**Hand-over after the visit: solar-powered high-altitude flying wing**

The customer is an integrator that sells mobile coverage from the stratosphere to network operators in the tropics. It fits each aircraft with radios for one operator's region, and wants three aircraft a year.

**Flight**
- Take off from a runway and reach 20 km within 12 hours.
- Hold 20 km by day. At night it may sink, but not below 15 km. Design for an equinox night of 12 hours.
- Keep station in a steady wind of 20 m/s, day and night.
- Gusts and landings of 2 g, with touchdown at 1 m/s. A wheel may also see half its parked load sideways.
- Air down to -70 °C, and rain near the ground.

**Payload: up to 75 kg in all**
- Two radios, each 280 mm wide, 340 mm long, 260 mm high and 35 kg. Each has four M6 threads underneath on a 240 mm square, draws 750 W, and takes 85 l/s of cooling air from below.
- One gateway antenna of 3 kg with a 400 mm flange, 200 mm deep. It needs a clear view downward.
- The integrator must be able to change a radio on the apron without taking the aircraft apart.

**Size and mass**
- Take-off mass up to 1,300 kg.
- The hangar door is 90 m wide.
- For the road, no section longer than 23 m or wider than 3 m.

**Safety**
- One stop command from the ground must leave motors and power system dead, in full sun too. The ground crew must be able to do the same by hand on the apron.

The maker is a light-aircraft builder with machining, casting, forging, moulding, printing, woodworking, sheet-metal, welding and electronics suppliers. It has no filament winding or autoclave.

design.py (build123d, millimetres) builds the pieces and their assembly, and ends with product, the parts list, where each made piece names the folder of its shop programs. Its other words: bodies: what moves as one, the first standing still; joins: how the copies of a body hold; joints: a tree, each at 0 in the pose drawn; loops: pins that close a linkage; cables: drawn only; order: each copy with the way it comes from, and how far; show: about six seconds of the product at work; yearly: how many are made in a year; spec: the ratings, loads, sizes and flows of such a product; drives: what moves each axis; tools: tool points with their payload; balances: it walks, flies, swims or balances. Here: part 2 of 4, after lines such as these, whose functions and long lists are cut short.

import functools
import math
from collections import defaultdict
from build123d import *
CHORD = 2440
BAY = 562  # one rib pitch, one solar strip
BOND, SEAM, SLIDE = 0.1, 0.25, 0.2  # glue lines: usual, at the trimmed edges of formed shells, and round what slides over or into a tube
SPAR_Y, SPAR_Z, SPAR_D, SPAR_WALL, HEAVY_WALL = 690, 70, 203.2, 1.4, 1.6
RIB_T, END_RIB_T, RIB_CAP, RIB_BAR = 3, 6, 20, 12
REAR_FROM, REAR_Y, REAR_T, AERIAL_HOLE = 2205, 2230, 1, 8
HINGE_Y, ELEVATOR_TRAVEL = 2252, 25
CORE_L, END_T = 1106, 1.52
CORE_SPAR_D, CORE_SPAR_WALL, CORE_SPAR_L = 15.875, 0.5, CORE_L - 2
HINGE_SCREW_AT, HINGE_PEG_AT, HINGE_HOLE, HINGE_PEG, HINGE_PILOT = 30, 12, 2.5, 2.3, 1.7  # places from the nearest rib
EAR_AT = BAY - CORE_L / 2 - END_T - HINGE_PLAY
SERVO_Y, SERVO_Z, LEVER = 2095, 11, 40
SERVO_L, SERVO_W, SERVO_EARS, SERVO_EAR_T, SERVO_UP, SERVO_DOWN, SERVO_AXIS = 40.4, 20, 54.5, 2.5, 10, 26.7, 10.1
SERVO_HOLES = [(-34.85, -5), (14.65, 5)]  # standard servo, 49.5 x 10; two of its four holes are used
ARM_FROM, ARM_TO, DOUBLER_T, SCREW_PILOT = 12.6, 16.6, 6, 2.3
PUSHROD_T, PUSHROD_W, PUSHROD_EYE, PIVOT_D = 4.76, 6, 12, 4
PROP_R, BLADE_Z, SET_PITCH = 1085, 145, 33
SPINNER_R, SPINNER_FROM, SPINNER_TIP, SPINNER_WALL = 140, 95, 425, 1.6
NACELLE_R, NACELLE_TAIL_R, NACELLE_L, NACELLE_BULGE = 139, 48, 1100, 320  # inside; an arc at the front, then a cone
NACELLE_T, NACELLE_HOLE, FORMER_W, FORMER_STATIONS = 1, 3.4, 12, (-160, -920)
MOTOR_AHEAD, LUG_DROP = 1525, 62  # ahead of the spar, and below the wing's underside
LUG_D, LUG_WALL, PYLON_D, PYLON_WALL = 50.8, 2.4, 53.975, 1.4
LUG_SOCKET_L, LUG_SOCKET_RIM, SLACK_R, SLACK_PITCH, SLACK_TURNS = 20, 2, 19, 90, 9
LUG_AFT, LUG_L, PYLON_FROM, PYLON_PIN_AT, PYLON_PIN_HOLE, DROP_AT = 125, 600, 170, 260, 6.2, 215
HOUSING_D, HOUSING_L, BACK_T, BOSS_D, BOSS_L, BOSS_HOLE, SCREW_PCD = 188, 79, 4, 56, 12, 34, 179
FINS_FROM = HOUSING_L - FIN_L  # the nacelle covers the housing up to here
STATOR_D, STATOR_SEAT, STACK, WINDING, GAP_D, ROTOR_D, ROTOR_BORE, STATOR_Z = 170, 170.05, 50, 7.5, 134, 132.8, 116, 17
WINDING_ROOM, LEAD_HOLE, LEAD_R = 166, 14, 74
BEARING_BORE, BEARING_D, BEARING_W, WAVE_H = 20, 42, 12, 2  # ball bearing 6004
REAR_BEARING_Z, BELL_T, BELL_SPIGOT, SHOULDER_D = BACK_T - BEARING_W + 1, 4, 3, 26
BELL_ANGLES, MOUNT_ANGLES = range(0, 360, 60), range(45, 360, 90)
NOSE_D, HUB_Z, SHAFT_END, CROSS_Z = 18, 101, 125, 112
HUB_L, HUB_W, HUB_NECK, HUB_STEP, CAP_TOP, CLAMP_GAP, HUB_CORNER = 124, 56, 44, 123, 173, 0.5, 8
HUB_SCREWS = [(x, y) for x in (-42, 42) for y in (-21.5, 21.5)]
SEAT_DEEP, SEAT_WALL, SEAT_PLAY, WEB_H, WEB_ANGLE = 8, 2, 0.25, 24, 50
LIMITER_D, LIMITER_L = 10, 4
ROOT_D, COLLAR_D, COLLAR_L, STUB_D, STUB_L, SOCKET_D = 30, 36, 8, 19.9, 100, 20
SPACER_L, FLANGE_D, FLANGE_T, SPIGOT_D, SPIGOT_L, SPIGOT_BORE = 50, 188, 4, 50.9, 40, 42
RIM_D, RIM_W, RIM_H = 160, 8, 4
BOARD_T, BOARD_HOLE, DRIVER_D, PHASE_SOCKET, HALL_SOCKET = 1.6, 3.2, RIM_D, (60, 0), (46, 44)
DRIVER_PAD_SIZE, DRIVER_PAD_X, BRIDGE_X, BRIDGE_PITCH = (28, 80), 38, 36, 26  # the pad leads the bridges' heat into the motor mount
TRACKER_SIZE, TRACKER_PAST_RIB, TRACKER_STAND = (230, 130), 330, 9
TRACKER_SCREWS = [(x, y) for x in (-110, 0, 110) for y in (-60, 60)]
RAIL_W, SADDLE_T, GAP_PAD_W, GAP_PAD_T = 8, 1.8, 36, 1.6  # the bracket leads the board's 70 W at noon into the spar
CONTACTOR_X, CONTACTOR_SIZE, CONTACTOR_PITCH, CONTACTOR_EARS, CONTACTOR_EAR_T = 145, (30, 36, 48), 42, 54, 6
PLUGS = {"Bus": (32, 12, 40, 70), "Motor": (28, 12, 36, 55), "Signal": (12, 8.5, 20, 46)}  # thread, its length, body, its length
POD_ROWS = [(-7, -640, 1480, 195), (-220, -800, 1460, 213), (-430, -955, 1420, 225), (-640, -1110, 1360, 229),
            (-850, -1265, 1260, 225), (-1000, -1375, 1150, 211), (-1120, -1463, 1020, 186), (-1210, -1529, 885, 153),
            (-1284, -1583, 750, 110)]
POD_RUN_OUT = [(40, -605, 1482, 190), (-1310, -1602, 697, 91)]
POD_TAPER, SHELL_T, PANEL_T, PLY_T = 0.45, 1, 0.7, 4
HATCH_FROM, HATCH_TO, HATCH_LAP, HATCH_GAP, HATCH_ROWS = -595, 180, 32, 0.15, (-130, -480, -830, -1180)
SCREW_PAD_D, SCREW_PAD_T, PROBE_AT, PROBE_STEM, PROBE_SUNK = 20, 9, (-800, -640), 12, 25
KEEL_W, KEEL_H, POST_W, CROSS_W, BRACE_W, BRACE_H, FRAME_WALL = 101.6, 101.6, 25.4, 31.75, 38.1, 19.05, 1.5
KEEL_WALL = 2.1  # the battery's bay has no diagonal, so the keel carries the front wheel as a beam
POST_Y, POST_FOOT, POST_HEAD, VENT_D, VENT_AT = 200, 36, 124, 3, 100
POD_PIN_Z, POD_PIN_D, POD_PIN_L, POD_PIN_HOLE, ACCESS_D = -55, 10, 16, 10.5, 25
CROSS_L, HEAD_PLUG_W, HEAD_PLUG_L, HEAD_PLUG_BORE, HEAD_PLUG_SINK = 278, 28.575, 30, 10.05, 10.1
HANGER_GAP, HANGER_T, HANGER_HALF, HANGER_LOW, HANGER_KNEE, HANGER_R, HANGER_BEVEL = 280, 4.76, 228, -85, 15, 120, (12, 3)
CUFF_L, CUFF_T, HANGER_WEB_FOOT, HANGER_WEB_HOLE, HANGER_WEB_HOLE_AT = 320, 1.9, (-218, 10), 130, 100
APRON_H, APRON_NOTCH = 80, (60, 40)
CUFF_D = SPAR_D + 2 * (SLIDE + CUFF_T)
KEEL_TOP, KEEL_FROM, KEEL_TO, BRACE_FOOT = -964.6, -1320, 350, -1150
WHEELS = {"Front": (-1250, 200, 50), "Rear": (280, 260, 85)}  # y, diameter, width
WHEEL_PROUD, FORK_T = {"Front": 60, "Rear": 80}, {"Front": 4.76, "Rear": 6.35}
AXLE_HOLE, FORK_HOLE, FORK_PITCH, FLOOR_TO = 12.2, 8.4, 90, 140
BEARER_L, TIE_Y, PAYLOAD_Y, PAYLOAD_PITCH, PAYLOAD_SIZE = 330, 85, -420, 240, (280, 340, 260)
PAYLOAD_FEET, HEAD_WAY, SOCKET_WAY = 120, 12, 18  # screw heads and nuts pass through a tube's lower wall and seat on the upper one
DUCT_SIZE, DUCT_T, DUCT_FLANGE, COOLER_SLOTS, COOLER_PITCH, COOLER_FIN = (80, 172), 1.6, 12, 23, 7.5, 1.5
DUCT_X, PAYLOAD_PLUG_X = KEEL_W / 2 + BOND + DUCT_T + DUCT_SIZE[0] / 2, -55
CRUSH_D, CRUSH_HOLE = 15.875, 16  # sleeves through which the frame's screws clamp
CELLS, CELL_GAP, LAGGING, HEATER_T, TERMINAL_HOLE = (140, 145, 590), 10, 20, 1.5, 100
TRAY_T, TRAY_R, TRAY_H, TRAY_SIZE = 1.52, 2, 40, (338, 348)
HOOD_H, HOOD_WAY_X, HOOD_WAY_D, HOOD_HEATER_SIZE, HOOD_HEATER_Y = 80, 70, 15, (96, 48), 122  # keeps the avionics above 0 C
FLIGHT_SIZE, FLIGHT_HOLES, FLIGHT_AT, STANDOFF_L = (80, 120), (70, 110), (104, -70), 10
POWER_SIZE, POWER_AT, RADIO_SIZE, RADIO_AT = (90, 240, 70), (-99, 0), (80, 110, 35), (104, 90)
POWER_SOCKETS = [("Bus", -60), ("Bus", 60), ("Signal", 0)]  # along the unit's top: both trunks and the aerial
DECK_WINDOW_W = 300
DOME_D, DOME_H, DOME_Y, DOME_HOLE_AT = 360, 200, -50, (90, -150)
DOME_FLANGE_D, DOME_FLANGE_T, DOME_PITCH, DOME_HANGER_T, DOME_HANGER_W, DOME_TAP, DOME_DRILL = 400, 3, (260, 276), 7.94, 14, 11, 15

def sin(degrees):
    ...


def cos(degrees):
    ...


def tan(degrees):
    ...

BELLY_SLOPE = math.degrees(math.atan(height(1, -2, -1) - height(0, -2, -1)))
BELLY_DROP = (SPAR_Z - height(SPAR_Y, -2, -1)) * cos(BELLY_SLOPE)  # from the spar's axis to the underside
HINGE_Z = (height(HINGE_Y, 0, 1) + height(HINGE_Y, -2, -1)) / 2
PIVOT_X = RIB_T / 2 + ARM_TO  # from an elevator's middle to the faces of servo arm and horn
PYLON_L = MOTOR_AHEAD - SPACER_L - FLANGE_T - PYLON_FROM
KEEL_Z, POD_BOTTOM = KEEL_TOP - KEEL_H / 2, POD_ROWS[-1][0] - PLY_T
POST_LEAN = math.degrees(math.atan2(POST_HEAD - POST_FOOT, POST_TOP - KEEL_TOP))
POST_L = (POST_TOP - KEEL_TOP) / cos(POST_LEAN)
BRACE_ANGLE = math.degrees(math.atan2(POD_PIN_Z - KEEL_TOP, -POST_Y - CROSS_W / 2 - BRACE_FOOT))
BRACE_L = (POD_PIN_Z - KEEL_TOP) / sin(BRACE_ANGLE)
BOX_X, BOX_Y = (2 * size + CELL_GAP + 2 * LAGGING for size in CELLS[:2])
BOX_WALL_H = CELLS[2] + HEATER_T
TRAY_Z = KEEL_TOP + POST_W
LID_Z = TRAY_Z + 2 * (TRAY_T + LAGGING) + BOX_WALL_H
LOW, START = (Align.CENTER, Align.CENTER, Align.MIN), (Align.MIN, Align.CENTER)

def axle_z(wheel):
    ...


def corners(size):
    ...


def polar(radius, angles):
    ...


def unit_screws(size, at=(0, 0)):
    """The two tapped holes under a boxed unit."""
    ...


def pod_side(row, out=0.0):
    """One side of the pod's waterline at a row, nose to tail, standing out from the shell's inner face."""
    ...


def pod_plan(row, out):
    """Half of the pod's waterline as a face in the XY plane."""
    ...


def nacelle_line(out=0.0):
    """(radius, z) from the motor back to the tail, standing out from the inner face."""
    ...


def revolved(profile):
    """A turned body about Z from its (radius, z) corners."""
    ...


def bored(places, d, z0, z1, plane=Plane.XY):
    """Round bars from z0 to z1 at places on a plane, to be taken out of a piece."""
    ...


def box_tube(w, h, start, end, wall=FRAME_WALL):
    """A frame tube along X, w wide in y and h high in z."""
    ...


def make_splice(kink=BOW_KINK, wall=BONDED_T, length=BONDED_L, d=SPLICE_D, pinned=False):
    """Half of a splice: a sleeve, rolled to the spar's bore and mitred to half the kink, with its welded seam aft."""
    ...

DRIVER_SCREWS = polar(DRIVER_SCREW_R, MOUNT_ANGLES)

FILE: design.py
def make_spinner():
    long, slot = SPINNER_TIP - SPINNER_FROM, 70
    with BuildPart() as spinner:
        with BuildSketch(Plane.XZ):
            with Locations((0, SPINNER_FROM)):
                Ellipse(SPINNER_R, long)
                Polygon(*[((SPINNER_R - SPINNER_WALL) * cos(a), (long - 2 * SPINNER_WALL) * sin(a)) for a in range(0, 360, 5)], align=None, mode=Mode.SUBTRACT)
            Polygon((0, CAP_TOP), (18, CAP_TOP), (18, CAP_TOP + 4), (9.5, CAP_TOP + 14), (9.5, SPINNER_TIP - 2), (0, SPINNER_TIP - 2), align=None)
            with Locations((0, SPINNER_FROM)):
                Rectangle(SPINNER_R + 1, long + 1, align=Align.MIN, mode=Mode.INTERSECT)
        revolve(axis=Axis.Z)
        with BuildSketch(*[Plane.XZ.rotated((0, 0, angle)) for angle in (-WEB_ANGLE, WEB_ANGLE)]):  # webs from the seat to the shell
            with Locations((0, SPINNER_FROM)):
                Ellipse(SPINNER_R - SPINNER_WALL / 2, long - SPINNER_WALL)
            with Locations((0, CAP_TOP + WEB_H / 2)):
                Rectangle(2 * SPINNER_R, WEB_H, mode=Mode.INTERSECT)
        extrude(amount=SEAT_WALL / 2, both=True)
        add(bored([(0, 0)], 15, CAP_TOP + LIMITER_L, SPINNER_TIP), mode=Mode.SUBTRACT)  # for a 300 mm hex bit
        for z, high, grow, mode in ((CAP_TOP - SEAT_DEEP, SEAT_DEEP + 2, SEAT_WALL, Mode.ADD), (CAP_TOP - SEAT_DEEP, SEAT_DEEP, SEAT_PLAY, Mode.SUBTRACT)):
            with BuildSketch(Plane.XY.offset(z)):  # the seat that locates it on the hub cap
                RectangleRounded(HUB_L + 2 * grow, HUB_W + 2 * grow, HUB_CORNER + grow)
            extrude(amount=high, mode=mode)
        add(bored(HUB_SCREWS, 11.5, CAP_TOP, CAP_TOP + 2), mode=Mode.SUBTRACT)
        add(bored([(0, 0)], LIMITER_D + SEAM, CAP_TOP, SPINNER_TIP), mode=Mode.SUBTRACT)
        with BuildSketch(Plane.YZ.offset(SPINNER_R), Plane.YZ.offset(-SPINNER_R)):  # slots for the blades, open to the rear
            SlotCenterPoint((0, SPINNER_FROM), (0, BLADE_Z + 8), slot)
        extrude(amount=30, both=True, mode=Mode.SUBTRACT)
    return spinner.part


def nacelle_radius(z):
    return nacelle_line().edges().sort_by(Axis.Y)[z > -NACELLE_BULGE].intersect(Plane.XZ.offset(-z)).vertex().X


def nacelle_seat(z):
    """Where a screw's head bears on the crown of a nacelle half, square to its face."""
    normal = (0, FORMER_W, nacelle_radius(z - FORMER_W / 2) - nacelle_radius(z + FORMER_W / 2))
    return Plane((0, nacelle_radius(z) + NACELLE_T, z), z_dir=normal).location


def make_nacelle_half():
    with BuildPart() as half:
        with BuildSketch(Plane.XZ):
            with BuildLine():
                add([nacelle_line(), nacelle_line(NACELLE_T)])
                for radius, z in ((NACELLE_R, 0), (NACELLE_TAIL_R, -NACELLE_L)):
                    Line((radius, z), (radius + NACELLE_T, z))
            make_face()
        revolve(axis=Axis.Z, revolution_arc=180)
        for z in FORMER_STATIONS:  # screw holes
            add(bored([(0, 0)], NACELLE_HOLE, -3, 1, Plane(nacelle_seat(z))), mode=Mode.SUBTRACT)
    return half.part


def make_nacelle_former(z=FORMER_STATIONS[0]):
    """A spoked ring that carries the nacelle on the pylon and lets the cooling air through."""
    rim = [(nacelle_radius(z + at) + SEAM / 2, at) for at in (-FORMER_W / 2, FORMER_W / 2)]
    hub = PYLON_D / 2 + SLIDE
    with BuildPart() as former:
        add(revolved([(hub, rim[0][1]), *rim, (hub, rim[1][1])]))
        with BuildSketch():
            Circle(rim[0][0] - 3)
            Circle(hub + 3, mode=Mode.SUBTRACT)
            with PolarLocations(rim[0][0], 2):
                Rectangle(28, 9, mode=Mode.SUBTRACT)
            with PolarLocations(0, 6):
                Rectangle(SPINNER_R, 3, align=START, mode=Mode.SUBTRACT)
        extrude(amount=FORMER_W, both=True, mode=Mode.SUBTRACT)
        for turn in (-90, 90):
            add(bored([(0, 0)], SCREW_PILOT, -12, 1, Plane(Rot(0, 0, turn) * Pos(0, SEAM / 2, -z) * nacelle_seat(z))), mode=Mode.SUBTRACT)
    return former.part


def make_tail_former():
    return make_nacelle_former(FORMER_STATIONS[1])


def make_driver_board():
    with BuildPart() as board:
        with BuildSketch():
            Circle(DRIVER_D / 2)
            with Locations(*DRIVER_SCREWS):
                Circle(BOARD_HOLE / 2, mode=Mode.SUBTRACT)
        extrude(amount=BOARD_T)
    return board.part


def make_driver_pad():
    """As the board squeezes it."""
    with BuildPart() as pad:
        Box(*DRIVER_PAD_SIZE, RIM_H, align=LOW)
    return pad.part


def square_board(size, holes):
    with BuildPart() as board:
        with BuildSketch():
            Rectangle(*size)
            with Locations(*holes):
                Circle(BOARD_HOLE / 2, mode=Mode.SUBTRACT)
        extrude(amount=BOARD_T)
    return board.part


def make_tracker_board():
    return square_board(TRACKER_SIZE, TRACKER_SCREWS)


def make_flight_board():
    return square_board(FLIGHT_SIZE, corners(FLIGHT_HOLES))


RAIL_TOP, RAIL_Y = SPAR_D / 2 + TRACKER_STAND, TRACKER_SCREWS[-1][1]
CONTACTOR_SCREWS = [(CONTACTOR_X + side * CONTACTOR_PITCH / 2, 0) for side in (-1, 1)]
BRACKET_FROM, BRACKET_TO = -TRACKER_SIZE[0] / 2, CONTACTOR_X + CONTACTOR_EARS / 2


def make_tracker_bracket(start=BRACKET_FROM):
    """A saddle on the spar, whose axis is X, with two rails for the board and a table for the gap pad and the contactor."""
    hanging, edge = (Align.CENTER, Align.MAX), RAIL_Y + RAIL_W / 2
    with BuildPart() as bracket:
        with BuildSketch(Plane.YZ.offset(start)):
            Circle(SPAR_D / 2 + BOND + SADDLE_T)
            Rectangle(2 * edge, SPAR_D, align=(Align.CENTER, Align.MIN), mode=Mode.INTERSECT)
            for side in (-1, 1):
                with Locations((side * RAIL_Y, RAIL_TOP)):
                    Rectangle(RAIL_W, RAIL_W, align=hanging)
                with Locations((side * (edge - SADDLE_T / 2), RAIL_TOP)):
                    Rectangle(SADDLE_T, SPAR_D / 4, align=hanging)
            with Locations((0, RAIL_TOP - GAP_PAD_T)):
                Rectangle(GAP_PAD_W, SADDLE_T, align=hanging)
                Rectangle(RAIL_W, TRACKER_STAND, align=hanging)
            Circle(SPAR_D / 2 + BOND, mode=Mode.SUBTRACT)
        extrude(amount=BRACKET_TO - start)
        if start == BRACKET_FROM:
            add(bored(TRACKER_SCREWS, 3, RAIL_TOP - RAIL_W, RAIL_TOP), mode=Mode.SUBTRACT)  # M3
        add(bored(CONTACTOR_SCREWS, 4, 0, RAIL_TOP), mode=Mode.SUBTRACT)  # M4
    return bracket.part


def make_string_bracket():
    """A short length of the same extrusion, for the contactor in the middle of a solar string."""
    return make_tracker_bracket(CONTACTOR_X - CONTACTOR_EARS / 2)


def make_gap_pad():
    """As the board squeezes it."""
    with BuildPart() as pad:
        Box(TRACKER_SIZE[0] - 10, GAP_PAD_W, GAP_PAD_T, align=LOW)
    return pad.part


def make_array_contactor():
    with BuildPart() as contactor:
        Box(*CONTACTOR_SIZE, align=LOW)
        fillet(contactor.edges().filter_by(Axis.Z), 6)
        with BuildSketch():
            SlotOverall(CONTACTOR_EARS, CONTACTOR_EARS - CONTACTOR_PITCH)
            with GridLocations(CONTACTOR_PITCH, 0, 2, 1):
                Circle(4.5 / 2, mode=Mode.SUBTRACT)
        extrude(amount=CONTACTOR_EAR_T)
    return contactor.part


def make_stator():
    outer, inner = STATOR_D / 2, GAP_D / 2
    coil = [(outer - 3, 0), (outer - 3, -WINDING), (inner + 1.3, -WINDING), (inner + 1.3, 0)]
    with BuildPart() as stator:
        add(revolved([(outer, 0), *coil, (inner, 0), (inner, STACK), *[(r, STACK - z) for r, z in coil[::-1]], (outer, STACK)]))
        with Locations((LEAD_R, 0, -WINDING - 2.5)):  # the Hall sensors' board, where the leads leave
            Box(8, 30, 2.5, align=LOW)
    return stator.part


def ring(bore, d, z0, z1):
    return revolved([(bore / 2, z0), (d / 2, z0), (d / 2, z1), (bore / 2, z1)])


def make_magnet_rotor():
    return ring(ROTOR_BORE, ROTOR_D, -2, STACK + 2)


def make_bearing_inner():
    return ring(BEARING_BORE, 27, 0, BEARING_W)


def make_bearing_outer():
    return revolved([(13.55, 0.3), (17.5, 0.3), (17.5, 0), (BEARING_D / 2, 0), (BEARING_D / 2, BEARING_W), (17.5, BEARING_W),
                     (17.5, BEARING_W - 0.3), (13.55, BEARING_W - 0.3)])


def make_wave_washer():
    wave = (WAVE_H - 0.5) / 2
    edges = [Edge.make_spline([(r * cos(a), r * sin(a), wave + wave * cos(3 * a)) for a in range(0, 360, 10)], periodic=True) for r in (17.5, 20.8)]
    with BuildPart() as washer:
        extrude(Face.make_surface_from_curves(*edges), amount=0.5, dir=(0, 0, 1))
    return washer.part


def make_spinner_sleeve():
    """Takes the screw's pull off the nylon."""
    return ring(6.4, LIMITER_D, 0, LIMITER_L)


def make_spacer():
    return ring(4.3, 8, 0, SPACER_L)


# ---------------------------------------------------------------- Pod
def tangent(foot, radius):
    """Slope and length of the straight from a point ahead of the spar up to a circle about it."""
    reach = math.hypot(foot[0], BELLY_DROP - foot[1])
    return math.degrees(math.atan2(BELLY_DROP - foot[1], -foot[0]) + math.asin(radius / reach)), math.sqrt(reach**2 - radius**2)


HANGER_WEB_SLOPE, HANGER_WEB_L = tangent(HANGER_WEB_FOOT, CUFF_D / 2)


def make_pod_hanger():
    """A side of the welded box that takes the pod's loads into the spar. X runs aft, and Y up from the wing's underside;
    the face toward the pod's frame is z = HANGER_T, with a lead-in on its ears."""
    slope, long = tangent((-HANGER_HALF, HANGER_KNEE), HANGER_R)
    side = [(HANGER_HALF, HANGER_LOW), (HANGER_HALF, HANGER_KNEE), (HANGER_HALF - long * cos(slope), HANGER_KNEE + long * sin(slope))]
    with BuildPart() as hanger:
        with BuildSketch():
            Polygon(*side, *[(-y, z) for y, z in side[::-1]], align=None)
            with Locations((0, BELLY_DROP)):
                Circle(HANGER_R)
                Circle(CUFF_D / 2 + SLIDE, mode=Mode.SUBTRACT)
            with Locations((0, HANGER_LOW)):
                SlotOverall(2 * POST_Y - 80, 160, mode=Mode.SUBTRACT)
            with Locations((-POST_Y, POD_PIN_Z), (POST_Y, POD_PIN_Z)):
                Circle(POD_PIN_HOLE / 2, mode=Mode.SUBTRACT)
        extrude(amount=HANGER_T)
        with BuildSketch(Plane.YZ):
            Polygon((HANGER_LOW, HANGER_T - HANGER_BEVEL[1]), (HANGER_LOW + HANGER_BEVEL[0], HANGER_T), (HANGER_LOW, HANGER_T), align=None)
        extrude(amount=HANGER_HALF, both=True, mode=Mode.SUBTRACT)
    return hanger.part


def make_hanger_cuff():
    return make_splice(0, CUFF_T, CUFF_L, CUFF_D)


def make_hanger_web():
    """Closes the box from the hangers' ears up to the cuff; the cables pass its hole."""
    with BuildPart() as web:
        with BuildSketch():
            Rectangle(HANGER_GAP, HANGER_WEB_L, align=(Align.CENTER, Align.MIN))
            with Locations((0, HANGER_WEB_HOLE_AT)):
                Circle(HANGER_WEB_HOLE / 2, mode=Mode.SUBTRACT)
        extrude(amount=CUFF_T)
    return web.part


def make_hanger_apron():
    """Carries a web on down past the pod's pins, against side loads; the pod's brace passes its notch. Its top is y = 0."""
    with BuildPart() as apron:
        with BuildSketch():
            Rectangle(HANGER_GAP, APRON_H, align=(Align.CENTER, Align.MAX))
            with Locations((0, -APRON_H)):
                Rectangle(APRON_NOTCH[0], 2 * APRON_NOTCH[1], mode=Mode.SUBTRACT)
        extrude(amount=CUFF_T)
    return apron.part


BEARER_STATIONS = [-TIE_Y, TIE_Y, PAYLOAD_Y - PAYLOAD_PITCH / 2, PAYLOAD_Y + PAYLOAD_PITCH / 2]
FORK_STATIONS = [y + side * FORK_PITCH / 2 for y, _, _ in WHEELS.values() for side in (-1, 1)]


def make_keel():
    with BuildPart() as keel:
        add(box_tube(KEEL_W, KEEL_H, KEEL_FROM, KEEL_TO, KEEL_WALL))
        add(bored([(x, 0) for x in BEARER_STATIONS[:2]], 6.6, -KEEL_H, KEEL_H), mode=Mode.SUBTRACT)
        add(bored([(x, 0) for x in BEARER_STATIONS[:2]], SOCKET_WAY, -KEEL_H, 0), mode=Mode.SUBTRACT)
        add(bored([(x, 0) for x in FORK_STATIONS], CRUSH_HOLE, -KEEL_W, KEEL_W, Plane.XZ), mode=Mode.SUBTRACT)
    return keel.part


def strut(w, h, length, foot, head):
    """A vented frame tube along X, whose ends are bevelled by these angles."""
    with BuildPart() as piece:
        add(box_tube(w, h, -w, length + w))
        split(bisect_by=Plane((0, 0, 0), z_dir=(cos(foot), 0, -sin(foot))))
        split(bisect_by=Plane((length, 0, 0), z_dir=(-cos(head), 0, sin(head))))
        add(bored([(VENT_AT, 0)], VENT_D, -h, h), mode=Mode.SUBTRACT)
    return piece.part


def make_post():
    return strut(POST_W, POST_W, POST_L, -POST_LEAN, -POST_LEAN)


def make_brace():
    return strut(BRACE_W, BRACE_H, BRACE_L, BRACE_ANGLE - 90, BRACE_ANGLE)


def make_cross_head():
    return box_tube(CROSS_W, CROSS_W, -CROSS_L / 2, CROSS_L / 2)


def make_head_plug():
    """Bonded in the end of a cross head, flush at z = 0; the pod pin's shoulder goes into it and seats."""
    with BuildPart() as plug:
        Box(HEAD_PLUG_W, HEAD_PLUG_W, HEAD_PLUG_L, align=(Align.CENTER, Align.CENTER, Align.MAX))
        add(bored([(0, 0)], HEAD_PLUG_BORE, -HEAD_PLUG_SINK, 0), mode=Mode.SUBTRACT)
        add(bored([(0, 0)], 8, -HEAD_PLUG_L, 0), mode=Mode.SUBTRACT)  # M8
    return plug.part


def make_crush_sleeve():
    return ring(FORK_HOLE, CRUSH_D, -KEEL_W / 2, KEEL_W / 2)


def make_bearer():
    with BuildPart() as bearer:
        add(box_tube(POST_W, POST_W, -BEARER_L / 2, BEARER_L / 2))
        add(bored([(x, 0) for x in (-PAYLOAD_FEET, 0, PAYLOAD_FEET)], 6.6, -POST_W, POST_W), mode=Mode.SUBTRACT)
        add(bored([(x, 0) for x in (-PAYLOAD_FEET, PAYLOAD_FEET)], HEAD_WAY, -POST_W, 0), mode=Mode.SUBTRACT)
    return bearer.part


def make_front_fork(wheel="Front"):
    """A plate from the keel, at Y = 0, down to the axle."""
    reach, half, eye = axle_z(wheel) - KEEL_Z, FORK_PITCH / 2 + 18, 22
    with BuildPart() as fork:
        with BuildSketch():
            Polygon((-half, 18), (-half, -18), (-eye, reach), (eye, reach), (half, -18), (half, 18), align=None)
            fillet([v for v in vertices() if v.Y > 0], 8)
            with Locations((0, reach)):
                Circle(eye)
                Circle(AXLE_HOLE / 2, mode=Mode.SUBTRACT)
            with GridLocations(FORK_PITCH, 0, 2, 1):
                Circle(FORK_HOLE / 2, mode=Mode.SUBTRACT)
            with Locations((0, 0.35 * reach)):
                SlotOverall(0.55 * -reach, 36, rotation=90, mode=Mode.SUBTRACT)
        extrude(amount=FORK_T[wheel] / 2, both=True)
    return fork.part


def make_rear_fork():
    return make_front_fork("Rear")


def make_front_wheel(wheel="Front"):
    _, d, wide = WHEELS[wheel]
    radius, hub = (d - wide) / 2, wide / 2
    with BuildPart() as whole:
        with BuildSketch(Plane.XZ):
            with Locations((radius, 0)):
                Circle(wide / 2)
            Polygon((10, -hub), (20, -hub), (24, -3), (radius, -3), (radius, 3), (24, 3), (20, hub), (10, hub), align=None)
        revolve(axis=Axis.Z)
    return whole.part


def make_rear_wheel():
    return make_front_wheel("Rear")


def make_wheel_sleeve(wheel):
    half, hub = KEEL_W / 2, WHEELS[wheel][2] / 2 + 0.1
    return revolved([(6.05, -half), (11, -half), (11, -hub), (9.95, -hub), (9.95, hub), (11, hub), (11, half), (6.05, half)])


@functools.cache
def pod_skin(wall=SHELL_T, out=0.0):
    """The right side of the pod as it is formed, before it is trimmed."""
    rims = []
    for row in (POD_RUN_OUT[0], *POD_ROWS, POD_RUN_OUT[1]):
        inner, outer = pod_side(row, out), pod_side(row, out + wall)
        rims.append(Wire([inner, Edge.make_line(inner @ 1, outer @ 1), outer, Edge.make_line(outer @ 0, inner @ 0)]))
    return Solid.make_loft(rims)


@functools.cache
def pod_wall(y, z, side=1, out=0.0):
    """A plane on the shell's inner face, or as far out from it in plan, with Z outward and X forward."""
    at, normal = min(pod_skin().find_intersection_points(Axis((0, y, z), (1, 0, 0))), key=lambda hit: hit[0].X)
    normal = Vector(-side * normal.X, -normal.Y, -normal.Z)
    origin = Vector(side * at.X, y, z) + normal * out * math.hypot(normal.X, normal.Y)
    return Plane(origin, x_dir=Vector(0, 0, -side).cross(normal), z_dir=normal)


HATCH_SCREWS = [(y, z) for y in (HATCH_FROM - HATCH_LAP / 2, HATCH_TO + HATCH_LAP / 2) for z in HATCH_ROWS]
FRONT_AXLE, REAR_AXLE = ((y, axle_z(wheel)) for wheel, (y, _, _) in WHEELS.items())
# Holes in the shells: for tools on the pod's pins, the axles and the arming key, and for the hatch's screws and the probe
SHELL_HOLES = {"Right pod shell": [(at, ACCESS_D) for at in ((-POST_Y, POD_PIN_Z), (POST_Y, POD_PIN_Z), FRONT_AXLE, REAR_AXLE)],
               "Left pod shell": [(at, ACCESS_D) for at in ((POST_Y, POD_PIN_Z), REAR_AXLE)] + [(at, NACELLE_HOLE) for at in HATCH_SCREWS if at[0] > 0],
               "Left pod nose": [(FRONT_AXLE, ACCESS_D), (PROBE_AT, PROBE_STEM + SLIDE)] + [(at, NACELLE_HOLE) for at in HATCH_SCREWS if at[0] < 0],
               "Pod hatch": [((0, LID_Z + POWER_SIZE[2] / 2), ACCESS_D)] + [(at, NACELLE_HOLE) for at in HATCH_SCREWS]}


def shell_hole(at, d, side):
    """A way for a tool runs across the pod; the other holes stand square to the shell."""
    wall = pod_wall(*at, side)
    return Plane(wall.origin, z_dir=(side, 0, 0)) if d == ACCESS_D else wall


def pod_shell(name, side, first=-CHORD, last=CHORD, out=0.0):
    with BuildPart() as shell:
        add(pod_skin() if side > 0 else pod_skin(PANEL_T, out).mirror(Plane.YZ))
        with Locations((0, first, POD_ROWS[-1][0])):
            Box(CHORD, last - first, POD_ROWS[0][0] - POD_ROWS[-1][0], align=(Align.CENTER, Align.MIN, Align.MIN), mode=Mode.INTERSECT)
        add([bar for at, d in SHELL_HOLES[name] for bar in bored([(0, 0)], d, -ACCESS_D, ACCESS_D, shell_hole(at, d, side))], mode=Mode.SUBTRACT)
    return shell.part


def make_right_pod_shell():
    return pod_shell("Right pod shell", 1)


def make_left_pod_shell():
    """The left side behind the hatch."""
    return pod_shell("Left pod shell", -1, first=HATCH_TO)


def make_left_pod_nose():
    return pod_shell("Left pod nose", -1, last=HATCH_FROM)


def make_pod_hatch():
    """Laps the left side's nose and tail. Plugs and avionics lie behind it, and battery box and payload slide out through its opening."""
    return pod_shell("Pod hatch", -1, HATCH_FROM - HATCH_LAP, HATCH_TO + HATCH_LAP, PANEL_T + HATCH_GAP)


def make_screw_pad():
    return ring(SCREW_PILOT, SCREW_PAD_D, -SCREW_PAD_T, 0)


def make_air_data_probe():
    """Its foot is z = 0, and its mouth points along X."""
    foot, mast, boom = 15, 110, 160
    with BuildPart() as probe:
        add(revolved([(0, -PROBE_SUNK), (PROBE_STEM / 2, -PROBE_SUNK), (PROBE_STEM / 2, 0), (foot, 0), (foot, 3), (PROBE_STEM / 2, 6), (PROBE_STEM / 2, mast + 6), (0, mast + 6)]))
        add(bored([(0, mast)], 8, 0, boom, Plane.YZ))
        add(bored([(0, mast)], 3, boom - 10, boom, Plane.YZ), mode=Mode.SUBTRACT)
    return probe.part


def make_pod_deck():
    """Half of the pod's top, on the shell's rim; the hangers come down through its window."""
    with BuildPart() as deck:
        with BuildSketch():
            add(pod_plan(POD_ROWS[0], SHELL_T))
            RectangleRounded(DECK_WINDOW_W, 2 * HANGER_HALF + 20, 8, mode=Mode.SUBTRACT)
            with Locations((0, 650)):
                SlotOverall(700, 140, rotation=90, mode=Mode.SUBTRACT)
        extrude(amount=PLY_T / 2, both=True)
    return deck.part


FORMER_Y = POST_Y + POST_W / 2 + BOND + PLY_T / 2


def make_pod_former(y=FORMER_Y):
    """Bonded along a post and along the shell; X runs across the pod, and Y up."""
    levels = [KEEL_TOP + 10 + k * (HANGER_LOW - KEEL_TOP - 20) / 12 for k in range(13)]
    post = lambda z: POST_FOOT + (z - KEEL_TOP) * tan(POST_LEAN)
    shell = lambda z: min(pod_wall(y + side * PLY_T / 2, z).origin.X for side in (-1, 1)) - BOND / 2
    with BuildPart() as former:
        with BuildSketch():
            with BuildLine():
                edge = Spline(*[(shell(z), z) for z in levels])
                Polyline(edge @ 1, *[(post(z) - POST_W / 2, z) for z in (levels[-1], levels[0])], edge @ 0)
            make_face()
            for z in levels[1:-2:2]:
                with Locations(((post(z) + POST_W / 2 + shell(z)) / 2, z)):
                    Circle(round((shell(z) - post(z) - POST_W / 2) / 2 - 18), mode=Mode.SUBTRACT)
        extrude(amount=PLY_T / 2, both=True)
    return former.part


def make_front_former():
    return make_pod_former(-FORMER_Y)


def make_pod_floor():
    """It ends ahead of the rear wheel. The front wheel drops out through one opening, and the cooling air comes in by the other."""
    y, d, _ = WHEELS["Front"]
    with BuildPart() as floor:
        with BuildSketch():
            add(pod_plan(POD_ROWS[-1], SHELL_T))
            mirror(about=Plane.YZ)
            with Locations((0, FLOOR_TO)):
                Rectangle(CHORD, CHORD, align=(Align.CENTER, Align.MIN), mode=Mode.SUBTRACT)
            for at, size in ((y, (KEEL_W + 6, d + 10)), (PAYLOAD_Y, DUCT_SIZE)):
                with Locations((0, at)):
                    RectangleRounded(*size, 8, mode=Mode.SUBTRACT)
        extrude(amount=PLY_T)
    return floor.part


def make_air_duct():
    """From the floor, round the keel, to just under the payload's cooler."""
    path = [(0, POD_ROWS[-1][0]), (0, POD_ROWS[-1][0] + DUCT_FLANGE), (DUCT_X, KEEL_TOP - KEEL_H - DUCT_FLANGE), (DUCT_X, TRAY_Z - 0.5)]
    with BuildPart() as duct:
        with BuildSketch(Plane.XY.offset(path[0][1])):
            RectangleRounded(*(size + 2 * DUCT_FLANGE for size in DUCT_SIZE), 6)
        extrude(amount=DUCT_T)
        for wall, mode in ((DUCT_T, Mode.ADD), (0, Mode.SUBTRACT)):
            half = DUCT_SIZE[0] / 2 + wall
            with BuildSketch(Plane.XZ):
                Polygon(*[(x + half, z) for x, z in path], *[(x - half, z) for x, z in path[::-1]], align=None)
            extrude(amount=DUCT_SIZE[1] / 2 + wall, both=True, mode=mode)
    return duct.part


TRAY_FLAT = tuple(size - 2 * (TRAY_R + TRAY_T) for size in TRAY_SIZE)
TIE_HOLES = [(0, -TIE_Y), (0, TIE_Y)]
STANDOFF_PLACES = [(FLIGHT_AT[0] + x, FLIGHT_AT[1] + y) for x, y in corners(FLIGHT_HOLES)]
UNIT_SCREWS = unit_screws(POWER_SIZE, POWER_AT) + unit_screws(RADIO_SIZE, RADIO_AT)
LID_HOLES = [([(0, 0)], TERMINAL_HOLE), (STANDOFF_PLACES, 4.2), (UNIT_SCREWS, 4.5)]


def make_battery_tray(holes=(), way=1):
    """A sheet with four flanges, which point up (way 1) or down; its outer face is z = 0."""
    with BuildPart() as tray:
        for plane, wide, long in ((Plane.XZ, TRAY_SIZE[0], TRAY_FLAT[1]), (Plane.YZ, TRAY_SIZE[1], TRAY_FLAT[0])):
            with BuildSketch(plane):
                with Locations((0, way * TRAY_H)):
                    RectangleRounded(wide, 2 * TRAY_H, TRAY_R + TRAY_T)
                    RectangleRounded(wide - 2 * TRAY_T, 2 * (TRAY_H - TRAY_T), TRAY_R, mode=Mode.SUBTRACT)
                Rectangle(2 * wide, 2 * TRAY_H, mode=Mode.INTERSECT)
            extrude(amount=long / 2 - 1, both=True)
        for places, d in [(TIE_HOLES, 6.6), *holes]:
            add(bored(places, d, -TRAY_H, TRAY_H), mode=Mode.SUBTRACT)
    return tray.part


def make_battery_lid():
    return make_battery_tray(LID_HOLES, -1)


def make_battery_pad(holes=(), size=(BOX_X, BOX_Y), thickness=LAGGING):
    with BuildPart() as pad:
        Box(*size, thickness, align=LOW)
        for places, d in [(TIE_HOLES, 16), *holes]:
            add(bored(places, d, 0, thickness), mode=Mode.SUBTRACT)
    return pad.part


def make_lid_pad():
    return make_battery_pad([([(0, 0)], TERMINAL_HOLE), (UNIT_SCREWS, 16)])


def make_heater():
    return make_battery_pad(size=(BOX_X - 2 * LAGGING - 2, BOX_Y - 2 * LAGGING - 2), thickness=HEATER_T)


def make_battery_wall(wide=BOX_X, high=BOX_WALL_H, holes=(), d=0):
    """Two of these and two sides go round the modules, each lapping the next. Holes: from the box's middle."""
    with BuildPart() as wall:
        Box(wide - LAGGING, high, LAGGING, align=Align.MIN)
        if holes:
            add(bored([(wide / 2 + x, POWER_SIZE[2] / 2) for x in holes], d, 0, LAGGING), mode=Mode.SUBTRACT)
    return wall.part


def make_battery_side():
    return make_battery_wall(BOX_Y)


def make_hood_wall():
    """The payload's and the probe's leads pass the front one."""
    return make_battery_wall(BOX_X, HOOD_H, (-HOOD_WAY_X, HOOD_WAY_X), HOOD_WAY_D)


def make_hood_side():
    """The arming key passes the left one."""
    return make_battery_wall(BOX_Y, HOOD_H, (0,), ACCESS_D)


def make_hood_roof():
    return make_battery_pad([([(POWER_AT[0], y)], PLUGS[kind][2] + 2) for kind, y in POWER_SOCKETS])


def make_hood_heater():
    with BuildPart() as mat:
        Box(*HOOD_HEATER_SIZE, HEATER_T, align=LOW)
    return mat.part


def make_battery_module():
    with BuildPart() as module:
        Box(*CELLS, align=LOW)
        chamfer(module.edges().filter_by(Axis.Z), 4)
    return module.part


def boxed_unit(size, screws, d, sockets=()):
    """Tapped from below. Sockets, in its top: kind of plug, x, y."""
    with BuildPart() as unit:
        Box(*size, align=LOW)
        chamfer(unit.edges().filter_by(Axis.Z), 5)
        add(bored(screws, d, 0, 4 * d), mode=Mode.SUBTRACT)
        for kind, x, y in sockets:
            add(bored([(x, y)], PLUGS[kind][0], size[2] - PLUGS[kind][1] - LUG_SOCKET_RIM, size[2]), mode=Mode.SUBTRACT)
    return unit.part


PAYLOAD_SCREWS = corners((2 * PAYLOAD_FEET, PAYLOAD_PITCH))
PAYLOAD_SOCKETS, UNIT_SOCKETS = [("Signal", PAYLOAD_PLUG_X, 0), ("Motor", -PAYLOAD_FEET, 80)], [(kind, 0, y) for kind, y in POWER_SOCKETS]

def make_payload():
    with BuildPart() as payload:
        add(boxed_unit(PAYLOAD_SIZE, PAYLOAD_SCREWS, 6, PAYLOAD_SOCKETS))
        with BuildSketch():
            with Locations((DUCT_X, 0)), GridLocations(0, COOLER_PITCH, 1, COOLER_SLOTS):
                Rectangle(DUCT_SIZE[0], COOLER_PITCH - COOLER_FIN)
        extrude(amount=PAYLOAD_SIZE[2], mode=Mode.SUBTRACT)
    return payload.part


def make_power_unit():
    return boxed_unit(POWER_SIZE, unit_screws(POWER_SIZE), 4, UNIT_SOCKETS)


def make_radio():
    return boxed_unit(RADIO_SIZE, unit_screws(RADIO_SIZE), 4)


def dome(d, high):
    with BuildPart() as piece:
        with BuildSketch(Plane.XZ):
            Ellipse(d / 2, high)
            Rectangle(d, 2 * high, align=Align.MIN, mode=Mode.INTERSECT)
        revolve(axis=Axis.Z)
    return piece.part


def make_aerial():
    return dome(110, 70)


def make_gateway_dome():
    with BuildPart() as radome:
        add(dome(DOME_D, DOME_H))
        Cylinder(DOME_FLANGE_D / 2, DOME_FLANGE_T, align=LOW)
        add(bored(corners(DOME_PITCH), 4.5, 0, DOME_FLANGE_T), mode=Mode.SUBTRACT)
    return radome.part


def make_plug(kind):
    """It seats on z = 0."""
    thread, reach, body, long = PLUGS[kind]
    return revolved([(0, -reach), (thread / 2, -reach), (thread / 2, 0), (body / 2, 0), (body / 2, 0.7 * long), (0.3 * body, long), (0, long)])


# ---------------------------------------------------------------- Fasteners
# Screws in tapped metal go in with medium threadlocker, which is not listed as a join
def cap_screw(d, length):
    """ISO 4762."""
    head, key = {3: (5.5, 2.5), 4: (7, 3), 6: (10, 5), 8: (13, 6), 12: (18, 10)}[d]
    with BuildPart() as screw:
        add(revolved([(0, -length), (d / 2 - 0.4, -length), (d / 2, 0.4 - length), (d / 2, 0), (head / 2, 0), (head / 2, d), (0, d)]))
        with BuildSketch(Plane.XY.offset(d)):
            RegularPolygon(key / 2, 6, major_radius=False)
        extrude(amount=-0.55 * d, mode=Mode.SUBTRACT)
    return screw.part


def nut(d, locking=True):
    """ISO 7040, or ISO 4032 without the insert."""
    flats, high, whole = {6: (10, 5.2, 7), 8: (13, 6.8, 9.2), 10: (16, 8.4, 11.6), 12: (18, 10.8, 14.4)}[d]
    with BuildPart() as piece:
        with BuildSketch():
            RegularPolygon(flats / 2, 6, major_radius=False)
        extrude(amount=high)
        if locking:
            Cylinder(0.45 * flats, whole, align=LOW)
        Cylinder(d / 2, whole, align=LOW, mode=Mode.SUBTRACT)
    return piece.part


def tapping_screw(d, length):
    """Pan head."""
    return revolved([(0, -length), (0.1 * d, -length), (d / 2, 0.8 * d - length), (d / 2, 0), (0.95 * d, 0), (0.95 * d, 0.48 * d), (0.62 * d, 0.83 * d), (0, 0.83 * d)])


SHOULDER_SCREWS = {4: (3, 7, 3, 2), 10: (8, 16, 7, 5), 12: (10, 18, 9, 6)}  # ISO 7379: thread, head, its height, key


def shoulder_screw(d, length, thread_l):
    """The shoulder seats on z = 0."""
    thread, head, high, key = SHOULDER_SCREWS[d]
    with BuildPart() as screw:
        add(revolved([(0, -thread_l), (thread / 2, -thread_l), (thread / 2, 0), (d / 2 - 0.01, 0), (d / 2 - 0.01, length), (head / 2, length),
                      (head / 2, length + high), (0, length + high)]))
        with BuildSketch(Plane.XY.offset(length + high)):
            RegularPolygon(key / 2, 6, major_radius=False)
        extrude(amount=-2 * high / 3, mode=Mode.SUBTRACT)
    return screw.part


def make_pivot_screw(thread=ARM_TO - ARM_FROM):
    return shoulder_screw(PIVOT_D, 6, thread)


TIE_L, WASHER_T = 785, 1.5


def make_hood_washer():
    return ring(6.4, 30, 0, WASHER_T)


def make_tie_rod():
    return revolved([(0, -TIE_L), (3, -TIE_L), (3, 0), (0, 0)])


def make_standoff():
    return ring(3, 4.2, 0, STANDOFF_L)


# ---------------------------------------------------------------- Layout: where each copy stands, what holds it, when it goes on
places = defaultdict(list)
bodies, joins, joints, loops, drives, cables, order = {"wing": []}, [], [], [], [], [], []
X, Y, Z = Vector(1, 0, 0), Vector(0, 1, 0), Vector(0, 0, 1)
ACROSS = Plane.YZ.location  # stands a piece that is drawn flat in XY across the span
BELLY = Pos(0, SPAR_Y, SPAR_Z) * Rot(BELLY_SLOPE, 0, 0)  # at the spar's axis, parallel to the underside
UNDER = BELLY * Pos(0, 0, -BELLY_DROP)


def put(name, place):
    places[name].append(place)
    return f"{name}-{len(places[name])}"


def point(frame, *at):
    return [round(v, 3) for v in (frame * Pos(*at)).position]


def way(frame, direction):
    return [round(v, 7) for v in (frame * Pos(direction)).position - frame.position]


def facing(direction, *at):
    """A place whose Z points along direction."""
    return Plane(at, z_dir=direction).location


def step(copies, frame=None, direction=None, travel=0):
    copies = [copies] if isinstance(copies, str) else list(copies)
    return {"put": copies, "from": way(frame, direction), "travel": travel} if frame else {"put": copies}


def group(name, steps):
    order.append({"group": name, "steps": steps})
    return "@" + name


def join(how, first, *others):
    joins.extend([first, other, how] for other in others)


def hinge(name, on, frame, at, axis, **more):
    joints.append({"name": name, "type": "hinge", "on": on, "moves": name, "at": point(frame, *at), "axis": way(frame, axis), **more})


def elevator(middle):
    """One elevator with its servo, about a module's middle rib. Returns the copies for each stage of assembly."""
    n = len(places["Elevator core"]) + 1
    line, servo = middle * Pos(0, HINGE_Y, HINGE_Z) * ACROSS, middle * Pos(RIB_T / 2, SERVO_Y, SERVO_Z) * ACROSS
    core, horn = put("Elevator core", line), put("Horn", line * Pos(0, 0, PIVOT_X))
    spar = put("Elevator spar", middle * Pos(-CORE_SPAR_L / 2, HINGE_Y, HINGE_Z))
    ends = [put("Elevator end", line * Pos(0, 0, z)) for z in (-CORE_L / 2 - END_T, CORE_L / 2)]
    ears = [line * Rot(turn, 0, 0) * Pos(0, 0, EAR_AT - BAY) for turn in (0, 180)]
    hinges = [put("Hinge", ear) for ear in ears]
    hinge_screw = put("Hinge screw", ears[0] * facing(-X, REAR_Y - REAR_T - HINGE_Y, 0, HINGE_SCREW_AT - EAR_AT))
    doubler = put("Servo doubler", servo * Pos(0, 0, -RIB_T - DOUBLER_T))
    case, arm = put("Servo case", servo), put("Servo arm", servo)
    screws = [put("Servo screw", servo * Pos(x, y, SERVO_EAR_T)) for x, y in SERVO_HOLES]
    lean = math.degrees(math.atan2(HINGE_Z - SERVO_Z, HINGE_Y - SERVO_Y))
    rod = put("Pushrod", servo * Pos(0, -LEVER, ARM_TO + 0.3) * Rot(0, 0, lean))
    pivots = [put("Pivot screw", servo * Pos(0, -LEVER, ARM_TO)), put("Horn screw", line * Pos(0, -LEVER, PIVOT_X))]
    join("glue", core, spar, horn, *ends)
    bodies.update({f"elevator {n}": [core, spar, horn, *ends, pivots[1]], f"servo {n}": [arm, pivots[0]], f"pushrod {n}": [rod]})
    hinge(f"elevator {n}", "wing", line, (0, 0, 0), Z, range=[-ELEVATOR_TRAVEL, ELEVATOR_TRAVEL])
    hinge(f"servo {n}", "wing", servo, (0, 0, ARM_FROM), Z)
    hinge(f"pushrod {n}", f"servo {n}", servo, (0, -LEVER, ARM_TO + 3), Z)
    loops.append({"between": [f"pushrod {n}", f"elevator {n}"], "at": point(line, 0, -LEVER, PIVOT_X + 3), "axis": way(line, Z)})
    drives.append({"joint": f"elevator {n}", "by": [case, arm], "rated": 1.1, "peak": 3.2, "speed": 60})
    built = group(f"elevator {n}", [step(core), step(spar, line, Z, CORE_L + 10), step(horn, line, -Y, 20), step(ends[0], line, -Z, 20), step(ends[1], line, Z, 20),
                                    step(hinges[0], line, -Z, 40), step(hinges[1], line, Z, 40)])
    return dict(doubler=doubler, servo=[case, arm], screws=screws, built=built, hinge_screw=hinge_screw, bonded_hinge=hinges[1], rod=rod, pivots=pivots, frame=servo)


def propulsion_unit(lug, blade_angle):
    """lug: on the lug's axis below the spar, with Z forward and Y up."""
    n = len(places["Motor housing"]) + 1
    motor = lug * Pos(0, 0, MOTOR_AHEAD)
    rotor, mount_at = motor * Rot(0, 0, blade_angle), motor * Pos(0, 0, -SPACER_L)
    hub = rotor * Pos(0, 0, BLADE_Z)
    housing, bell = put("Motor housing", motor), put("End bell", motor * Pos(0, 0, HOUSING_L))
    stator, magnets = put("Stator", motor * Pos(0, 0, STATOR_Z)), put("Magnet rotor", rotor * Pos(0, 0, STATOR_Z))
    shaft, washer = put("Rotor shaft", rotor), put("Wave washer", motor * Pos(0, 0, REAR_BEARING_Z - WAVE_H))
    inner, outer = ([put(name, motor * Pos(0, 0, z)) for z in (REAR_BEARING_Z, HOUSING_L)] for name in ("Bearing inner ring", "Bearing outer ring"))
    liners = [put("Bearing liner", motor * Pos(0, 0, REAR_BEARING_Z - WAVE_H)), put("Bearing liner", motor * facing(-Z, 0, 0, HOUSING_L + BEARING_W))]
    bell_screws = [put("Bell screw", motor * Pos(x, y, HOUSING_L + BELL_T)) for x, y in polar(SCREW_PCD / 2, BELL_ANGLES)]
    mount, board = put("Motor mount", mount_at), put("Driver board", mount_at * Pos(0, 0, RIM_H))
    pad = put("Driver pad", mount_at * Pos(DRIVER_PAD_X, 0))
    board_screws = [put("Board screw", mount_at * Pos(x, y, RIM_H + BOARD_T)) for x, y in DRIVER_SCREWS]
    spacers = [put("Spacer", mount_at * Pos(x, y)) for x, y in polar(SCREW_PCD / 2, MOUNT_ANGLES)]
    mount_screws = [put("Mount screw", mount_at * facing(-Z, x, y, -FLANGE_T)) for x, y in polar(SCREW_PCD / 2, MOUNT_ANGLES)]
    pylon = put("Pylon", lug * Plane((0, 0, PYLON_FROM), x_dir=Z, z_dir=X).location)
    formers = [put(name, motor * Pos(0, 0, FINS_FROM + z)) for name, z in zip(("Nacelle former", "Tail former"), FORMER_STATIONS)]
    sides = [motor * Rot(0, 0, turn) * Pos(0, SEAM / 2, FINS_FROM) for turn in (-90, 90)]
    halves, seats = [put("Nacelle half", side) for side in sides], [side * nacelle_seat(z) for side in sides for z in FORMER_STATIONS]
    nacelle_screws = [step(put("Nacelle screw", seat), seat, Z, 15) for seat in seats]
    base, cap = put("Hub base", hub), put("Hub cap", hub * Rot(180, 0, 0))
    cross = put("Hub screw", rotor * facing(-Y, 0, -HUB_NECK / 2, CROSS_Z))
    hub_screws = [put("Hub screw", rotor * Pos(x, y, CAP_TOP)) for x, y in HUB_SCREWS]
    arms = [hub * Rot(0, 0, turn) for turn in (0, 180)]
    roots, blades = [put("Blade root", a * Rot(0, 90, 0)) for a in arms], [put("Blade", a * Rot(SET_PITCH, 0, 0)) for a in arms]
    spinner, spinner_screw = put("Spinner", rotor), put("Spinner screw", rotor * Pos(0, 0, CAP_TOP + LIMITER_L))
    limiter = put("Spinner sleeve", rotor * Pos(0, 0, CAP_TOP))
    join("glue", spinner, limiter)
    join("glue", housing, stator)
    join("press", housing, liners[0])
    join("press", bell, liners[1])
    join("glue", shaft, magnets)
    join("press", shaft, *inner)
    join("glue", pylon, mount, *formers)
    join("glue", mount, pad)
    for root, blade in zip(roots, blades):
        join("glue", root, blade)
        join("clamp", root, base, cap)
    name = f"propeller {n}"
    bodies[name] = [shaft, magnets, *inner, base, cap, cross, *hub_screws, *roots, *blades, spinner, limiter, spinner_screw]
    hinge(name, "wing", motor, (0, 0, HOUSING_L), Z)
    drives.append({"joint": name, "by": [stator, magnets], "rated": 24, "peak": 32, "speed": 1400 * 6})
    turning = group(f"rotor {n}", [step(shaft), step(magnets, motor, Z, 125), step([inner[0], outer[0]], motor, -Z, 30), step([inner[1], outer[1]], motor, Z, 60)])
    driver = group(f"driver {n}", [step(mount), step(pad, motor, Z, 20), step(board, motor, Z, 20), step(board_screws, motor, Z, 20)])
    bonded = [group(f"blade {2 * n - 1 + k}", [step(blades[k]), step(roots[k], arms[k], -X, STUB_L + 10)]) for k in (0, 1)]
    nose = group(f"spinner {n}", [step(spinner), step(limiter, motor, -Z, 20)])
    lined = group(f"end bell {n}", [step(bell), step(liners[1], motor, -Z, 20)])
    return motor, group(f"propulsion unit {n}", [
        step(housing), step(liners[0], motor, Z, 100), step(stator, motor, Z, 90), step(washer, motor, Z, 100), step(turning, motor, Z, 100), step(lined, motor, Z, 60),
        step(bell_screws, motor, Z, 20), step(spacers, motor, -Z, 20), step(driver, motor, -Z, 30), step(mount_screws, motor, -Z, 75),
        step(pylon, motor, -Z, SPIGOT_L + 10), step(formers, motor, -Z, PYLON_L), step(halves[0], motor, X, 160), step(halves[1], motor, -X, 160),
        *nacelle_screws, step(base, motor, Z, 40), step(cross, rotor, -Y, 50), step(bonded[0], motor, Z, 40), step(bonded[1], motor, Z, 40), step(cap, motor, Z, 40),
        step(hub_screws, motor, Z, 50), step(nose, motor, Z, 120), step(spinner_screw, motor, Z, 270)])


def through_bolts(name, nut_name, frame, wheel, spots):
    """Screws across the keel's width and a wheel's fork plates."""
    outside = KEEL_W / 2 + FORK_T[wheel]
    return ([put(name, frame * facing(X, outside, y, z)) for y, z in spots], [put(nut_name, frame * facing(-X, -outside, y, z)) for y, z in spots])


def hanger_box(frame, spar):
    """frame: on the wing's underside, below the spar."""
    cuff = put("Hanger cuff", frame * Pos(-CUFF_L / 2, 0, BELLY_DROP))
    turns = [frame * Rot(0, 0, turn) for turn in (0, 180)]
    hangers = [put("Pod hanger", turn * Pos(-HANGER_GAP / 2 - HANGER_T, 0, 0) * ACROSS) for turn in turns]
    seats = [turn * Pos(0, *HANGER_WEB_FOOT) * Rot(HANGER_WEB_SLOPE, 0, 0) for turn in turns]
    webs = [put("Hanger web", seat) for seat in seats]
    fronts = [turn * Pos(0, *HANGER_WEB_FOOT) * Rot(90, 0, 0) for turn in turns]
    aprons = [put("Hanger apron", front) for front in fronts]
    for hanger in hangers:
        join("weld", hanger, cuff, *webs, *aprons)  # TIG
    for web, apron in zip(webs, aprons):
        join("weld", web, apron)
    join("glue", spar, cuff)
    return group(f"hanger box {len(places['Hanger cuff'])}", [
        step(cuff), *[step(hanger, turn, -X, 40) for hanger, turn in zip(hangers, turns)], *[step(web, seat, Z, 40) for web, seat in zip(webs, seats)],
        *[step(apron, front, Z, 40) for apron, front in zip(aprons, fronts)]])


def fairing(frame, posts):
    """The shells with what ties them to the posts. Returns the floor, the steps, and the steps that shut the hatch."""
    right, left = (frame * Pos(side * BOND / 2, 0) for side in (1, -1))
    shell, nose, tail, hatch = put("Right pod shell", right), put("Left pod nose", left), put("Left pod shell", left), put("Pod hatch", left)
    formers = [put(name, frame * Pos(0, y) * Rot(0, 0, 90 - 90 * side) * Rot(90, 0, 0)) for name, y, side in
               (("Front former", -FORMER_Y, 1), ("Pod former", FORMER_Y, 1), ("Pod former", FORMER_Y, -1))]
    decks = [put("Pod deck", frame * Pos(0, 0, POD_ROWS[0][0] + (PLY_T + SEAM) / 2) * Rot(0, turn, 0)) for turn in (0, 180)]
    floor = put("Pod floor", frame * Pos(0, 0, POD_BOTTOM - SEAM / 2))
    pads = [put("Screw pad", left * pod_wall(*at, -1, -HATCH_GAP).location) for at in HATCH_SCREWS]
    seats = [left * pod_wall(*at, -1, 2 * PANEL_T + HATCH_GAP).location for at in HATCH_SCREWS]
    foot = left * pod_wall(*PROBE_AT, -1, PANEL_T).location
    probe, half = put("Air data probe", foot), len(pads) // 2
    for former, post, skin in zip(formers, (posts[-1, 1], posts[1, 1], posts[1, -1]), (shell, shell, tail)):
        join("glue", former, post, skin)
    join("weld", shell, nose, tail)  # by hot air, along the nose and the tail
    join("glue", shell, decks[0], floor)
    join("glue", nose, floor, probe, *pads[:half])
    join("glue", tail, decks[1], *pads[half:])
    n = len(places["Pod hatch"])
    sides = [group(f"pod nose {n}", [step(nose), step(pads[:half], frame, X, 20)]), group(f"pod tail {n}", [step(tail), step(pads[half:], frame, X, 20)])]
    steps = [step(formers[0], frame, -Y, 20), step(formers[1:], frame, Y, 20), step(shell, frame, X, 300), *[step(side, frame, -X, 300) for side in sides],
             *[step(deck, frame, Z, 30) for deck in decks], step(floor, frame, -Z, 100), step(probe, foot, Z, PROBE_SUNK + 10)]
    return floor, steps, [step(hatch, frame, -X, 120), *[step(put("Hatch screw", seat), seat, Z, 15) for seat in seats]]


def pod(frame, with_payload):
    """frame: on the wing's underside, below the spar. Returns the steps that hang the pod, plug it in and shut it."""
    n = len(places["Keel"]) + 1
    keel = put("Keel", frame * Pos(0, 0, KEEL_Z) * Rot(0, 0, 90))
    posts = {(end, side): put("Post", frame * Pos(side * POST_FOOT, end * POST_Y, KEEL_TOP) * Rot(0, 0, 90 - 90 * side) * Rot(0, POST_LEAN - 90, 0))
             for end in (-1, 1) for side in (-1, 1)}
    heads = {end: put("Cross head", frame * Pos(0, end * POST_Y, POD_PIN_Z)) for end in (-1, 1)}
    brace = put("Brace", frame * Pos(0, BRACE_FOOT, KEEL_TOP) * Rot(BRACE_ANGLE, 0, 0) * Rot(0, 0, 90))
    bearers = [put("Bearer", frame * Pos(0, y, KEEL_TOP + POST_W / 2)) for y in BEARER_STATIONS[:4 if with_payload else 2]]
    join("weld", keel, *posts.values(), brace, *bearers)  # TIG
    join("weld", heads[-1], brace)
    steps = [step(group(f"pod frame {n}", [step(keel), step(posts.values(), frame, Z, 30), step(heads.values(), frame, Z, 30), step(brace, frame, -Y, 70), step(bearers, frame, Z, 30)]))]
    for (end, side), post in posts.items():
        plug = put("Head plug", frame * facing(X * side, side * CROSS_L / 2, end * POST_Y, POD_PIN_Z))
        join("weld", heads[end], post)
        join("glue", heads[end], plug)
        steps.append(step(plug, frame, X * side, HEAD_PLUG_L + 10))
    sleeves = [put("Crush sleeve", frame * facing(X, 0, y, KEEL_Z)) for y in FORK_STATIONS]
    join("glue", keel, *sleeves)
    steps.append(step(sleeves, frame, X, KEEL_W + 10))

    for wheel, (y, d, _) in WHEELS.items():
        steps += [step(put(f"{wheel} fork", frame * Pos(side * (KEEL_W + FORK_T[wheel]) / 2, y, KEEL_Z) * ACROSS), frame, X * side, 20) for side in (-1, 1)]
        bolts, nuts = through_bolts("Frame screw", "Frame nut", frame, wheel, [(y + side * FORK_PITCH / 2, KEEL_Z) for side in (-1, 1)])
        axle, name = frame * facing(X, 0, y, axle_z(wheel)), f"{wheel.lower()} wheel {n}"
        sleeve, bodies[name] = put(f"{wheel} wheel sleeve", axle), [put(f"{wheel} wheel", axle)]
        bolt, lock = through_bolts("Axle", "Axle nut", frame, wheel, [(y, axle_z(wheel))])
        hinge(name, "wing", axle, (0, 0, 0), Z)
        steps += [step(bolts, frame, X, 140), step(nuts, frame, -X, 30), step([sleeve, *bodies[name]], frame, -Z, d), step(bolt, frame, X, 150), step(lock, frame, -X, 30)]

    tray_at, lid_at = frame * Pos(0, 0, TRAY_Z), frame * Pos(0, 0, LID_Z)
    inside, roof_top = tray_at * Pos(0, 0, TRAY_T + LAGGING), HOOD_H + LAGGING
    tray, pad, heater = put("Battery tray", tray_at), put("Battery pad", tray_at * Pos(0, 0, TRAY_T)), put("Heater", inside)
    modules = [put("Battery module", inside * Pos(x, y, HEATER_T)) for x, y in corners((CELLS[0] + CELL_GAP, CELLS[1] + CELL_GAP))]
    walls, hood_walls = ([[put(f"{box} {name}", base * Rot(0, 0, turn) * Pos(-wide / 2, deep / 2) * Rot(90, 0, 0)) for turn in turns]
                          for name, wide, deep, turns in (("wall", BOX_X, BOX_Y, (0, 180)), ("side", BOX_Y, BOX_X, (90, 270)))]
                         for box, base in (("Battery", inside), ("Hood", lid_at)))
    lid_pad, lid = put("Lid pad", inside * Pos(0, 0, BOX_WALL_H)), put("Battery lid", lid_at)
    roof, hood_heater = put("Hood roof", lid_at * Pos(0, 0, HOOD_H)), put("Hood heater", lid_at * Pos(0, HOOD_HEATER_Y))
    rods = [put("Tie rod", lid_at * Pos(x, y, roof_top + 12)) for x, y in TIE_HOLES]
    top_nuts, hood_nuts = ([put("Lock nut", lid_at * Pos(x, y, z)) for x, y in TIE_HOLES] for z in (0, roof_top + WASHER_T))
    washers = [put("Hood washer", lid_at * Pos(x, y, roof_top)) for x, y in TIE_HOLES]
    low_nuts = [put("Lock nut", frame * facing(-Z, x, y, KEEL_TOP - KEEL_WALL)) for x, y in TIE_HOLES]
    standoffs = [put("Standoff", lid_at * Pos(x, y, -TRAY_T)) for x, y in STANDOFF_PLACES]
    board = put("Flight board", lid_at * Pos(*FLIGHT_AT, STANDOFF_L - TRAY_T))
    board_screws = [put("Board screw", lid_at * Pos(x, y, STANDOFF_L - TRAY_T + BOARD_T)) for x, y in STANDOFF_PLACES]
    units = [put("Power unit", lid_at * Pos(*POWER_AT)), put("Command radio", lid_at * Pos(*RADIO_AT))]
    unit_bolts = [put("Bell screw", lid_at * facing(-Z, x, y, -TRAY_T)) for x, y in UNIT_SCREWS]
    plugs = [put(f"{kind} plug", lid_at * Pos(POWER_AT[0], y, POWER_SIZE[2])) for kind, y in POWER_SOCKETS]
    join("glue", pad, tray, heater, *walls[0], *walls[1])
    join("glue", heater, *modules)  # peelable tape; the lid clamps them
    join("glue", lid, lid_pad, hood_heater)
    join("glue", roof, *hood_walls[0], *hood_walls[1])
    join("press", lid, *standoffs)
    box = group(f"battery {n}", [step(tray), step(pad, frame, Z, 50), step(heater, frame, Z, 30), step(modules, frame, Z, 30),
                                 *[step(pair, frame, Z, BOX_WALL_H + 10) for pair in walls]])
    avionics = group(f"avionics {n}", [step(lid), step(standoffs, frame, -Z, 50), step([*units, hood_heater], frame, Z, 20), step(unit_bolts, frame, -Z, 55),
                                       step(board, frame, Z, 20), step(board_screws, frame, Z, 20), step(lid_pad, frame, -Z, 50)])
    hood = group(f"hood {n}", [step(roof), *[step(pair, frame, -Z, HOOD_H + 10) for pair in hood_walls]])
    steps += [step(box, frame, X, 400), step(avionics, frame, Z, 350), step(rods, frame, Z, TIE_L + 20), step(top_nuts, frame, Z, roof_top + 25), step(low_nuts, frame, -Z, KEEL_H + 10),
              step(hood, frame, Z, 280), step(washers, frame, Z, 25), step(hood_nuts, frame, Z, 25)]
    if with_payload:
        payload, duct = put("Payload", tray_at * Pos(0, PAYLOAD_Y)), put("Air duct", frame * Pos(0, PAYLOAD_Y))
        screws = [put("Payload screw", tray_at * facing(-Z, x, PAYLOAD_Y + y, -FRAME_WALL)) for x, y in PAYLOAD_SCREWS]
        plugs += [put(f"{kind} plug", tray_at * Pos(x, PAYLOAD_Y + y, PAYLOAD_SIZE[2])) for kind, x, y in PAYLOAD_SOCKETS]
        steps += [step(payload, frame, -X, 330), step(screws, frame, -Z, 45), step(duct, frame, -Z, KEEL_H + 50)]

    floor, clad, shut = fairing(frame, posts)
    if with_payload:
        join("glue", duct, keel, floor)
    pins = [step([put("Pod pin", frame * facing(X * side, side * (CROSS_L / 2 - HEAD_PLUG_SINK), y, POD_PIN_Z)) for y in (-POST_Y, POST_Y)], frame, X * side, 110) for side in (-1, 1)]
    return [step(group(f"pod {n}", steps + clad), frame, -Z, 120), *pins, step(plugs, frame, Z, 50), *shut]
